We want to bring out a small swing-top jar for kitchens and bars, for spices, jam, syrup and garnishes. The lid stays on the jar and shuts tight with a clasp. People should see what's inside, and it mustn't hold on to last month's smell. It needs to take at least 65 ml to the brim and let a teaspoon in, so 30 mm clear at the mouth. We ship in trays of 24, and each closed jar, clasp and all, has to drop into a cell 55 mm wide, 80 mm front to back and 95 mm high. Keep it under 150 g empty.

One finger should open and shut it, with 5 to 15 N. Less than that and it'll pop open in a bag. Somebody will yank the clasp with 20 N, and that mustn't bend anything. The lid should fold back at least 120 degrees, and the empty jar must stay standing with the lid open. Full of syrup and left upside down overnight, it mustn't leak. There's no pressure inside. It gets washed by hand, it mustn't rust, and the seal has to come off and go back on without tools. Whatever touches food must be fit for it.

We're planning on 500,000 a year. It's a cheap product, so every gram and every step on the line counts. We're a housewares and closures firm: stamping presses, wire and strip forming, plastic moulding, welding, die cutting, tumbling and an assembly line. Glass, rubber, castings, turned parts and plating come from the usual suppliers.

**Design reasoning**

**What the jar has to survive**

The hard part is sealing glass that is never quite the same size. I plan for ±0.3 mm across any groove a clasp can hold on to. Whatever holds and shuts the lid must therefore be a spring.

There are three load cases:
- Locked: the clasp pulls the front of the lid down with about 55 N and the hinge pulls the back with about 40 N. On a 38.5 mm sealing line that is 95 / (π × 38.5) = 0.8 N/mm.
- Snapping over: the clasp's pull peaks at an estimated 80 N.
- Abuse: 20 N at the finger tip of the lever.

**Choosing the layout**

| Question | Chosen | Alternative | Why it loses |
|---|---|---|---|
| Jar shape | 45 mm across, 73 mm high | Squat, near the 55 mm limit | A sealing line near 48 mm is 25% longer and needs 25% more clamp force |
| Where the clasp presses | Toggle in front, hinge behind | Bail over the middle of the lid | 95 N on a 47 mm span gives 95 × 47 / 4 = 1,116 N mm, which needs 2.3 mm wire even at 950 MPa |
| Hold on the glass | Sprung wire rings in grooves | Fixed steel band | The girth varies by π × 0.6 = 1.9 mm, so a band needs a screw or clip to take it up |
| Seal | Flat ring squeezed on the rim | Rubber plug in the mouth | The plug's squeeze is set by the mouth as it comes from the mould; on the rim, springs follow the glass |

Glass is clear and keeps no smell, and the mass limit allows it. The silicone gasket can take smell up: it must be tested with spices, and another food-grade rubber chosen if it holds on to them.

**Jar and lid**

The 38 mm bore holds 65 ml below the shoulder and the neck adds 9 ml, so 74 ml to the brim. The mouth is 34 mm. The wall is 3.5 mm; the 5.5 mm base is pushed up 2 mm, which leaves 3.5 mm in the middle too. A 2 mm wide groove sits under a rim bead 4 mm high, and the bead takes the upward pull of the clasp and hinge.

The lid has its own groove, and a hollow spigot that carries the gasket. The spigot has 1.5 mm of radial play in the mouth, so it guides but never seals. A rounded ridge on the rim presses 0.4 mm into the 2 mm gasket, a 20% squeeze, and the rubber keeps glass off glass.

**A toggle that stays shut**

Call the lever's pivot A, its joint with the catch B, and the catch's seat on the lid's wire nose C. The crank A–B is 8.4 mm and the tip is 34 mm from A. Locked, B lies 35° past the line through C and A. The pull then acts 2.9 mm from A and holds the lever's eyes against the jar wall, which is the stop.

Opening takes 55 × 2.9 / 34 = 4.7 N, and friction adds a little. Shutting mirrors this across dead centre and takes about the same. A shallower lock at 15° has an arm of only 1.25 mm: even at 80 N the lever would open at 2.9 N. The price of 35° is 0.9 mm of give between dead centre and lock, which the wires and gasket must spring through.

The tip stands 14.7 mm off the glass, so a finger gets behind it. Raising the lever by 145° lifts B by 12 mm, and the catch then swings off the nose.

**One wire size for four pieces**

At dead centre each front leg of the neck wire carries 40 N, 7.6 mm out from where the bead holds it. In 1.6 mm wire (section modulus 0.402 mm³) that is 40 × 7.6 / 0.402 = 760 MPa, so I need half-hard stainless 304 with a yield of about 950 MPa. At the same pull 1.4 mm wire would see about 1,130 MPa. Wire of 2 mm is 2.4 times as stiff, and the scatter of the glass would then swing the clamp force much more.

**A hinge that lets the lid land flat**

Two pins on the neck wire sit in upright slots on the lid wire. The slots let the lid float, and under load the pins bear on their lower ends. The neck wire's legs press the slots inward, which draws the lid's ring shut. A keeper link in turn holds those legs together. Squeezing the slots toward each other takes the lid off.

**Materials and processes at 500,000 a year**

| Piece (one each) | Material | Process | What it asks of the shape |
|---|---|---|---|
| Jar, 96 g | Soda-lime glass | Blown, bought | Even wall, round corners |
| Lid, 27 g | Soda-lime glass | Pressed, bought | 3° draft on spigot and hollow |
| Gasket | Food-grade silicone, 40 Shore A | Die-cut from 2 mm strip in one stroke | Flat, one thickness |
| Neck wire, lid wire, lever, catch | Stainless 304, half-hard, 1.6 mm | CNC wire forming | One unbroken wire each, room between bends |
| Keeper link | The same steel, 1.4 mm | CNC wire forming | Ends butt in a long side |

Stainless needs no plating, and nothing is welded, glued or screwed. The springs are bent further than they sit, so they are preloaded once fitted.

**Putting it together**

1. Spread the neck wire into the jar's groove.
2. Pinch its rear legs and slide the keeper link over them.
3. Stretch the gasket over the lid's spigot and spring the lid wire into the lid's groove.
4. Squeeze the lid wire's slots together and let them out onto the hinge pins.
5. Spring the catch into the lever, then the lever into the neck wire's eyes.
6. Lock the clasp.

**Checked against the request**

| Target | Verdict |
|---|---|
| 65 ml to the brim | Met: 74 ml |
| 30 mm mouth | Met: 34 mm |
| Cell 55 × 80 × 95 mm | Met: 45.7 × 70.2 × 84.6 mm over the wires |
| Under 150 g | Met: 123 g of glass plus about 11 g of wire and rubber, 134 g |
| 5 to 15 N at the finger | Missed at the low end: just over 5 N on nominal glass, an estimated 3.6 N on the smallest and lowest. Before release the 34 mm lever must be shortened until its tip is 22 mm from A, for 3.6 × 34 / 22 = 5.6 N there and at most 80 × 2.9 / 22 = 10.5 N, and its opening and shutting forces measured on that glass. Its end must still stand 14.7 mm off the jar for the finger and be wide enough to stop the catch, which would otherwise outreach it and swing past; whether the catch then still clears the nose is to be checked. The model still has the 34 mm lever, with none of these changes |
| 20 N yank | To be tested: each lever leg sees 10 × 28 / 0.402 = 700 MPa, and the inside of the coiled eye about a third more, close to yield; the shorter lever eases both |
| Lid folds back 120° | Met: 214°, until its wire rests on the jar wall |
| Stands with the lid open | Met at rest: 32 g of lid, 40 mm outside the standing edge, against 102 g of jar 19.5 mm inside it (1,300 against 2,000 g mm) |
| No leak upside down | To be tested |
| No rust | To be tested with salty food; all wire is 304 |
| Seal off and on without tools | Met: only its stretch holds it |
| Fit for food | To be tested: supplier certificates for glass, silicone and steel |
| 500,000 a year | Not shown: bought glass and one die-cut part suit it, but five formed wires per jar make 2.5 million a year; cycle times for forming and assembly are to be worked out |
| Cheap | Not costed |

The weak spots still open:
- Gasket squeeze may range from about 12% to 31% over the extremes of the glass, so the leak test must cover both ends.
- On large, high glass the neck wire may take a slight set at the first closing. Its 7.6 mm arm must come down until it takes none; less preload would also cut the finger force, which is already too low.
- Friction in the hinge should slow a falling lid, but only just matches its weight, so a dropped lid on an empty jar needs a test.
- Unlatched, the hinge's preload holds the lid about 15° ajar. Whether one finger can press it down and hook the catch is to be tried; if not, that preload must be cut.
- Lever and catch hang loose in their eyes when open.

design.py (build123d, millimetres) builds the pieces and their assembly, and ends with product, the parts list, where each made piece names the folder of its shop programs. Its other words: bodies: what moves as one, the first standing still; joins: how the copies of a body hold; joints: a tree, each at 0 in the pose drawn; after: joints that move first; holds_by: the pair that keeps a setting, or hand, or load; flexible: thin and springy; stops: copies that meet at the end of a range; order: each copy with the way it comes from, and how far; show: about six seconds of the product at work; slack: loose by nature, but captive; bends: pressed aside as the other moves; in_place: wound, tied or threaded where it sits; yearly: how many are made in a year; spec: the ratings, loads, sizes and flows of such a product.

FILE: design.py
"""Swing-top spice jar, 70 ml, shut and empty. The clasp is at -x, the hinge at +x."""
from math import acos, asin, atan2, ceil, cos, degrees, dist, hypot, pi, radians, sin, tan, tau

from build123d import *


# Wire, drawn as it sits with the clasp locked; places and radii are those of its centre line
WIRE_D = 1.6
BEND_R, CORNER_R, LEG_R = 2, 2.5, 5
END_CHAMFER = 0.2
PLAY = 0.04  # at the loaded side of a pin, and of a wire in its groove
GROOVE_W = 2

# The glass varies by 0.3 either way across its grooves. The neck ring takes that up by bowing clear of the glass between its legs,
# the lid ring in its long rear legs.
BOW = 0.8
GRIP = 0.05  # the rings and the keeper link are this much closer than what they grip
RING_LEAD = 1.6  # straight from where a ring bears to the bend into its leg

# Preloads: degrees that a bend is formed further than it sits. Locked, the catch pulls the lid down with about 55 N and the hinge with 40.
BOW_FREE = 2  # the neck wire's bows grip the neck
ROOT_FREE = 4  # the roots of its front legs open the ring against the keeper link
CREST_FREE = 13  # its eyes pull the lever down
ELBOW_FREE = 12  # its pins pull the lid wire down
KINK_FREE = 11  # the lid wire's eyes pull up on those pins
SPREAD_FREE = 10  # and press outward on the neck wire's legs, with about 8 N each
KNEE_FREE = 5  # the catch is formed shorter than it sits

# Jar
JAR_D, JAR_H = 45, 73
BORE_D, BASE_T = 38, 5.5
MOUTH_D = 34
RIDGE_D, RIDGE_R, RIDGE_H, RIDGE_ANGLE = 38.5, 0.8, 0.5, 40  # sealing ridge on the rim
PUSH_UP_D, PUSH_UP_H = 35, 2
HEEL_R, SHOULDER_Z = 3, 65
NECK_D, NECK_Z = 41, 67.6  # root of the groove, and height of the wire in it
KNURLS, KNURL_D, KNURL_AT, KNURL_TILT = 90, 0.7, (21.4, 0, 0.55), 55

# Gasket and lid; the lid's heights are above the underside of its flange
GASKET_D, GASKET_T = 43, 2
GASKET_BORE = 30  # free; it is stretched over the spigot
SQUEEZE = 0.4  # how far the ridge presses into the gasket
LID_D, LID_H = 44.5, 10
GROOVE_D, GROOVE_Z = 41.5, 4.6
DISH_D, DISH_Z = 39.5, 7
BOSS_D, BOSS_H = 20, 1.5
SPIGOT_D, SPIGOT_H = 31, 5
HOLLOW_D, HOLLOW_Z = 26.5, 4
DRAFT = 3  # of spigot and hollow
LID_Z = JAR_H + GASKET_T - SQUEEZE
LID_WIRE_Z = LID_Z + GROOVE_Z

# Hinge
HINGE_X, HINGE_Z = 28.8, 68.2
HINGE_PIN_Y = 5  # where the pins end
LEG_Y, SPLAY = 8.6, 6  # the neck wire's rear legs widen toward the pins, which keeps the keeper link against the bead
ELBOW_X, ELBOW_Z = 23.5, 68.3  # a bend in each rear leg
SLOT_R, SLOT_H, SLOT_Y = 1.8, 6.2, 6.8  # the lid wire's eyes
KINK_X, KINK_DIP = 23.7, 0.6  # a bend in each of its rear legs
KEEPER_D, KEEPER_R = 1.4, 1.7
KEEPER_X, KEEPER_Z = (JAR_D + KEEPER_D) / 2, 68.2
KEEPER_GAP = 0.2  # between its butted ends
LID_SWING = 214  # until the lid wire lies on the jar's wall, clear of the keeper link

# Clasp: the lever turns at A, the catch turns at B and bears on the nose at C.
# B lies past the line C-A, so the catch's pull keeps the lever's eyes against the glass.
PRELOAD = 0.4  # how far the locked catch springs the nose down
NOSE_Y, SADDLE_X, SADDLE_DIP = 6.5, -25.4, 0.4  # the nose dips to a saddle for the catch
LIP_L, LIP_ANGLE = 3.5, 22  # and its tip is turned up
CREST_X, CREST_Z = -24, 69.5  # a bend in each front leg of the neck wire
A_X, A_Z = -27.6, 69
B_X, B_Z = -24.3, 61.3
C_X, C_Z = -25.2, LID_WIRE_Z - SADDLE_DIP + WIRE_D - PRELOAD
PIN_Y = 2.8  # where the pins of lever and catch end
NECK_EYE_R, NECK_EYE_Y = 2.1, (6.3, 4.6)  # a coil's radius, and where it begins and ends
BRIDGE_X, BRIDGE_Z = -23.5, 68.5
CRANK_Y = 8.2
LEVER_EYE_R, LEVER_EYE_Y = 2.4, (9.2, 7.2)
WAIST_X, WAIST_Y, WAIST_Z, WAIST_R = -32.5, 5, 45.5, 30
TIP_X, TIP_Y, TIP_Z = -38, 1.7, 36.5
FOOT_Y, CROSSBAR_Y = 10.6, 8.1
KNEE_Y, KNEE_H, KNEE_R = 12, 6.5, 10
LEVER_SWING = 166  # from the glass to the nose
CATCH_SWING = (-23, 144)  # from the rim of the open jar to the lever


def rise(eye_radius):
    """How far a loaded pin lies from the middle of its eye."""
    return eye_radius - WIRE_D - PLAY


def leg_y(x):
    """Where the neck wire's splayed rear leg passes x."""
    return LEG_Y - (HINGE_X - x) * tan(radians(SPLAY))


def ring(groove_d, rear_y, front_y, z, bow=0):
    """Corners (x, y, z, bend radius) of half a ring, from a rear leg to a front leg; its middle stands off the groove by bow."""
    radius = (groove_d + WIRE_D) / 2 - GRIP
    rear, front = (asin((y + BEND_R + RING_LEAD) / (radius + BEND_R)) for y in (rear_y, front_y))
    front = pi - front
    middle, reach = (rear + front) / 2, radius / cos((front - rear) / 2)
    root = lambda angle, y: ((radius - y * sin(angle)) / cos(angle), y, z, BEND_R)
    side = (reach * cos(middle), reach * sin(middle), z, radius * (1 - bow / (reach - radius)))
    return [root(rear, rear_y), side, root(front, front_y)]


def eye(before, after, x, z, radius, y0, y1):
    """Corners of a coil round (x, z), wound from +x toward +z, between two other corners; the first is at y0, the last at y1."""
    tangent = lambda p, way: atan2(p[2] - z, p[0] - x) + way * acos(radius / dist((p[0], p[2]), (x, z)))
    start = tangent(before, 1)
    wrap = (tangent(after, -1) - start) % tau
    count = ceil(wrap / (pi / 2))
    reach, angles = radius / cos(wrap / count / 2), [start + (k + 0.5) * wrap / count for k in range(count)]
    return [(x + reach * cos(a), y0 + k * (y1 - y0) / (count - 1), z + reach * sin(a), None) for k, a in enumerate(angles)]


def centre_line(half, origin):
    """A wire from one end to its middle, and on in mirror image. Bends without a radius run into each other."""
    corners = half + [(x, -y, z, r) for x, y, z, r in reversed(half)]
    points = [Vector(c[:3]) - origin for c in corners]
    with BuildLine() as line:
        at = points[0]
        for k in range(1, len(points) - 1):
            into, out, radius = points[k] - points[k - 1], points[k + 1] - points[k], corners[k][3]
            coil_side = into if corners[k - 1][3] is None else out
            back = radius * tan(radians(into.get_angle(out)) / 2) if radius else coil_side.length / 2
            start, end = points[k] - into.normalized() * back, points[k] + out.normalized() * back
            if (start - at).length > 1e-6:
                Line(at, start)
            TangentArc(start, end, tangent=into)
            at = end
        Line(at, points[-1])
    return line.wire()


def wire_form(path, d=WIRE_D, free_ends=True):
    with BuildPart() as form:
        with BuildSketch(Plane(path @ 0, z_dir=path % 0)):
            Circle(d / 2)
        sweep(path=path)
        if free_ends:
            chamfer(form.faces().filter_by(GeomType.PLANE).edges(), END_CHAMFER)
    return form.part


def neck_wire_path():
    """Hinge pin, rear leg, ring, front leg, eye for the lever, bridge."""
    pin = [(HINGE_X, HINGE_PIN_Y, HINGE_Z, 0), (HINGE_X, LEG_Y, HINGE_Z, BEND_R)]
    elbow, crest = (ELBOW_X, leg_y(ELBOW_X), ELBOW_Z, LEG_R), (CREST_X, NECK_EYE_Y[0], CREST_Z, LEG_R)
    band = ring(NECK_D, leg_y(NECK_D / 2), NECK_EYE_Y[0], NECK_Z, BOW)
    bridge = (BRIDGE_X, NECK_EYE_Y[1], BRIDGE_Z, BEND_R)
    coil = eye(crest, bridge, A_X, A_Z - rise(NECK_EYE_R), NECK_EYE_R, *NECK_EYE_Y)
    return centre_line([*pin, elbow, *band, crest, *coil, bridge], (0, 0, NECK_Z))


def lid_wire_path():
    """Slotted hinge eye, rear leg, ring, nose with its saddle and turned-up tip."""
    z, slot_z = LID_WIRE_Z, HINGE_Z + rise(SLOT_R)
    tail, top = (HINGE_X, SLOT_Y, slot_z + SLOT_H, 0), (HINGE_X + SLOT_R, SLOT_Y, z - KINK_DIP, BEND_R)
    kink = (KINK_X, SLOT_Y, z - KINK_DIP, LEG_R)
    slot = eye(tail, top, HINGE_X, slot_z, SLOT_R, SLOT_Y, SLOT_Y)
    saddle = (SADDLE_X, NOSE_Y, z - SADDLE_DIP, BEND_R)
    tip = (SADDLE_X - LIP_L, NOSE_Y, z - SADDLE_DIP + LIP_L * tan(radians(LIP_ANGLE)), BEND_R)
    return centre_line([tail, *slot, top, kink, *ring(GROOVE_D, SLOT_Y, NOSE_Y, z), saddle, tip], (0, 0, z))


def lever_path():
    """Pivot pin, crank, eye for the catch, leg, finger tip."""
    crank, waist = (A_X, CRANK_Y, A_Z, BEND_R), (WAIST_X, WAIST_Y, WAIST_Z, WAIST_R)
    coil = eye(crank, waist, B_X, B_Z - rise(LEVER_EYE_R), LEVER_EYE_R, *LEVER_EYE_Y)
    return centre_line([(A_X, PIN_Y, A_Z, 0), crank, *coil, waist, (TIP_X, TIP_Y, TIP_Z, None)], (A_X, 0, A_Z))


def catch_path():
    """Pin, bowed leg, crossbar."""
    pin = [(B_X, PIN_Y, B_Z, 0), (B_X, FOOT_Y, B_Z, CORNER_R)]
    knee = (B_X + (C_X - B_X) * KNEE_H / (C_Z - B_Z), KNEE_Y, B_Z + KNEE_H, KNEE_R)
    return centre_line([*pin, knee, (C_X, CROSSBAR_Y, C_Z, CORNER_R)], (B_X, 0, B_Z))


def keeper_path():
    """An oblong link round the neck wire's legs, which draws the ring shut."""
    end = leg_y(KEEPER_X) + (WIRE_D + KEEPER_D) / 2 - GRIP
    butt = (0, KEEPER_GAP / 2, -KEEPER_R, 0)  # in the middle of the lower side
    return centre_line([butt, (0, end, -KEEPER_R, KEEPER_R), (0, end, KEEPER_R, KEEPER_R)], (0, 0, 0))


def make_neck_wire():
    return wire_form(neck_wire_path())


def make_lid_wire():
    return wire_form(lid_wire_path(), free_ends=False)


def make_lever():
    return wire_form(lever_path())


def make_catch():
    return wire_form(catch_path())


def make_keeper_link():
    return wire_form(keeper_path(), KEEPER_D, free_ends=False)


def glass_section(*corners):
    """Half section through corners (radius, height, rounding)."""
    with BuildSketch() as section:
        with BuildLine():
            Polyline([c[:2] for c in corners], close=True)
        make_face()
        for r, z, rounding in corners:
            if rounding:
                fillet(section.vertices().sort_by_distance((r, z))[0], rounding)
    return Plane.XZ * section.sketch


def make_jar():
    outer, bore, mouth, neck = JAR_D / 2, BORE_D / 2, MOUTH_D / 2, NECK_D / 2
    high, rim, ridge = NECK_Z + WIRE_D / 2 + PLAY, JAR_H - RIDGE_H, RIDGE_D / 2
    peak = JAR_H + RIDGE_R * (1 / cos(radians(RIDGE_ANGLE)) - 1)
    flank = (peak - rim) / tan(radians(RIDGE_ANGLE))
    with BuildPart() as jar:
        revolve(glass_section(
            (0, PUSH_UP_H, 0), (PUSH_UP_D / 2 - 3, PUSH_UP_H, 4), (PUSH_UP_D / 2, 0, 4), (outer, 0, HEEL_R),  # base
            (outer, SHOULDER_Z, 3), (neck, high - GROOVE_W, 1), (neck, high, 0.4),  # shoulder and wire groove
            (outer, high, 1.5), (outer, rim, 2),  # bead
            (ridge + flank, rim, 0.6), (ridge, peak, RIDGE_R), (ridge - flank, rim, 0.6), (mouth, rim, 1),  # rim and ridge
            (mouth, SHOULDER_Z + 1, 5), (bore, SHOULDER_Z - 2, 5), (bore, BASE_T, 3), (0, BASE_T, 0),  # inside
        ), Axis.Z)
        with PolarLocations(0, KNURLS):  # knurled standing edge
            with Locations(Location(KNURL_AT, (0, KNURL_TILT, 0))):
                Cylinder(KNURL_D / 2, 2 * HEEL_R, mode=Mode.SUBTRACT)
    return jar.part


def make_lid():
    outer, root, spigot, hollow, dish, boss = (d / 2 for d in (LID_D, GROOVE_D, SPIGOT_D, HOLLOW_D, DISH_D, BOSS_D))
    low, slope = GROOVE_Z - WIRE_D / 2 - PLAY, tan(radians(DRAFT))
    high = low + GROOVE_W
    with BuildPart() as lid:
        revolve(glass_section(
            (0, HOLLOW_Z, 0), (hollow - (HOLLOW_Z + SPIGOT_H) * slope, HOLLOW_Z, 2.5), (hollow, -SPIGOT_H, 0.8),  # hollow
            (spigot - SPIGOT_H * slope, -SPIGOT_H, 1), (spigot, 0, 0.5),  # spigot
            (outer, 0, 1), (outer, low, 0.5), (root, low, 0.4), (root, high, 0.6),  # flange and wire groove
            (outer, high + 1, 1.5), (outer, LID_H, 1.2), (dish, LID_H, 1.2), (dish - 1, DISH_Z, 1.5),  # raised edge
            (boss + 0.5, DISH_Z, 1), (boss - 0.5, DISH_Z + BOSS_H, 2), (0, DISH_Z + BOSS_H, 0),  # boss
        ), Axis.Z)
    return lid.part


def make_gasket():
    with BuildPart() as gasket:
        with BuildSketch():
            Circle(GASKET_D / 2)
            Circle(GASKET_BORE / 2, mode=Mode.SUBTRACT)
        extrude(amount=GASKET_T)
    return gasket.part


def clasp(lever):
    """Joint angles with the lever raised so far and the catch's crossbar over its seat on the nose."""
    b_x = A_X + (B_X - A_X) * cos(radians(lever)) + (B_Z - A_Z) * sin(radians(lever))
    lean = lambda x: degrees(asin((C_X - x) / hypot(C_X - B_X, C_Z - B_Z)))
    return {"lever": lever, "catch": round(lever - lean(b_x) + lean(B_X), 1)}


if __name__ == "__main__":
    assembly = Compound(children=[
        Location((0, 0, 0)) * make_jar(),  # Jar-1
        Location((0, 0, NECK_Z)) * make_neck_wire(),  # Neck wire-1
        Location((KEEPER_X, 0, KEEPER_Z)) * make_keeper_link(),  # Keeper link-1
        Location((A_X, 0, A_Z)) * make_lever(),  # Lever-1
        Location((B_X, 0, B_Z)) * make_catch(),  # Catch-1
        Location((0, 0, LID_Z)) * make_lid(),  # Lid-1
        Location((0, 0, LID_Z - GASKET_T)) * make_gasket(),  # Gasket-1
        Location((0, 0, LID_WIRE_Z)) * make_lid_wire(),  # Lid wire-1
    ])

GLASS = {"material": "glass", "finish": "clear"}  # soda-lime, made to these sizes by a glassworks
WIRE = {"material": "stainless steel 304", "finish": "stainless steel"}  # drawn half-hard, yield about 950 MPa; the grade names no temper
UNLATCHED = {"lever": 145, "catch": 138}
RAISING = (0, 35, 70, 105, UNLATCHED["lever"])
product = {
    "name": "Swing-top spice jar, 70 ml",
    "yearly": 500000,
    "pieces": {
        "Jar": {"bought": "blown glass jar 70 ml, 45 x 73, with wire groove", **GLASS, "grams": 96},
        "Lid": {"bought": "pressed glass lid 44.5, with wire groove", **GLASS, "grams": 27},
        "Gasket": {"folder": "gasket", "material": "silicone", "finish": "#ff6a2b rubber"},  # food grade, 40 Shore A
        "Neck wire": {"folder": "neck_wire", **WIRE, "flexible": True},
        "Lid wire": {"folder": "lid_wire", **WIRE, "flexible": True},
        "Keeper link": {"folder": "keeper_link", **WIRE},
        "Lever": {"folder": "lever", **WIRE},
        "Catch": {"folder": "catch", **WIRE},
    },
    "bodies": {"jar": ["Jar-1", "Neck wire-1", "Keeper link-1"], "lid": ["Lid-1", "Gasket-1", "Lid wire-1"],
               "lever": ["Lever-1"], "catch": ["Catch-1"]},
    "joins": [
        ["Neck wire-1", "Jar-1", "clamp"],  # a sprung ring, drawn shut in its groove by the keeper link
        ["Keeper link-1", "Neck wire-1", "clamp"],  # the splayed legs spring out into the link's ends
        ["Lid wire-1", "Lid-1", "clamp"],  # a sprung ring, drawn shut in its groove by the neck wire's legs, which press its eyes inward
        ["Gasket-1", "Lid-1", "press"],  # stretched over the spigot
    ],
    "joints": [
        # Lever and catch are bails with 1 and 1.6 of play in their coiled eyes. Locked, the catch's pull takes that up.
        {"name": "lever", "type": "hinge", "on": "jar", "moves": "lever", "at": [A_X, 0, A_Z], "axis": [0, 1, 0],
         "range": [0, LEVER_SWING], "after": {"catch": UNLATCHED["catch"]}, "slack": True, "holds_by": ["Catch-1", "Lid wire-1"]},
        {"name": "catch", "type": "hinge", "on": "lever", "moves": "catch", "at": [B_X, 0, B_Z], "axis": [0, -1, 0],
         "range": CATCH_SWING, "after": {"lid": 90}, "slack": True, "holds_by": "hand"},
        # The sprung eyes rub on the neck wire's legs and brake the lid. It also floats in its slots,
        # and when unlatched the hinge's preload tips it open by about 15 degrees
        {"name": "lid", "type": "hinge", "on": "jar", "moves": "lid", "at": [HINGE_X, 0, HINGE_Z], "axis": [0, 1, 0],
         "range": [0, LID_SWING], "after": UNLATCHED, "holds_by": ["Lid wire-1", "Neck wire-1"]},
    ],
    "stops": [{"joint": "lever", "at": 0, "between": ["Lever-1", "Jar-1"]},
              {"joint": "lever", "at": LEVER_SWING, "between": ["Lever-1", "Lid wire-1"]},
              {"joint": "catch", "at": CATCH_SWING[0], "between": ["Catch-1", "Jar-1"]},
              {"joint": "catch", "at": CATCH_SWING[1], "between": ["Catch-1", "Lever-1"]},
              {"joint": "lid", "at": LID_SWING, "between": ["Lid wire-1", "Jar-1"]}],
    "bends": [["Lid wire-1", "Catch-1"]],  # neck wire, lever, catch and gasket share the 0.9 of give at dead centre
    "order": [
        {"put": ["Jar-1"]},
        {"put": ["Neck wire-1"], "in_place": "opened"},
        {"put": ["Keeper link-1"], "from": [1, 0, 0], "travel": 15},  # over the legs, pinched together
        {"group": "lid", "steps": [{"put": ["Lid-1"]},
                                   {"put": ["Gasket-1"], "from": [0, 0, -1], "travel": 15},
                                   {"put": ["Lid wire-1"], "in_place": "opened"}]},
        {"put": ["@lid"], "in_place": "opened"},  # the eyes are squeezed together and spring out onto the pins
        {"group": "clasp", "steps": [{"put": ["Lever-1"]},
                                     {"put": ["Catch-1"], "in_place": "opened"}]},  # spread while the lever is squeezed
        {"put": ["@clasp"], "in_place": "opened"},  # the raised lever is spread into the neck wire's eyes, then locked
    ],
    "show": [
        *({"move": clasp(angle), "seconds": 0.3, "steady": True} for angle in RAISING[1:]),
        {"move": UNLATCHED, "seconds": 0.3},
        {"move": {"lid": 125}, "seconds": 1.5},
        {"move": {"lid": 0}, "seconds": 1.5},
        *({"move": clasp(angle), "seconds": 0.3, "steady": True} for angle in reversed(RAISING)),
    ],
    "spec": {"size": [None, JAR_D, 84], "grams": 120, "loads": [{"joint": "lever", "newtons": 20}]},
}
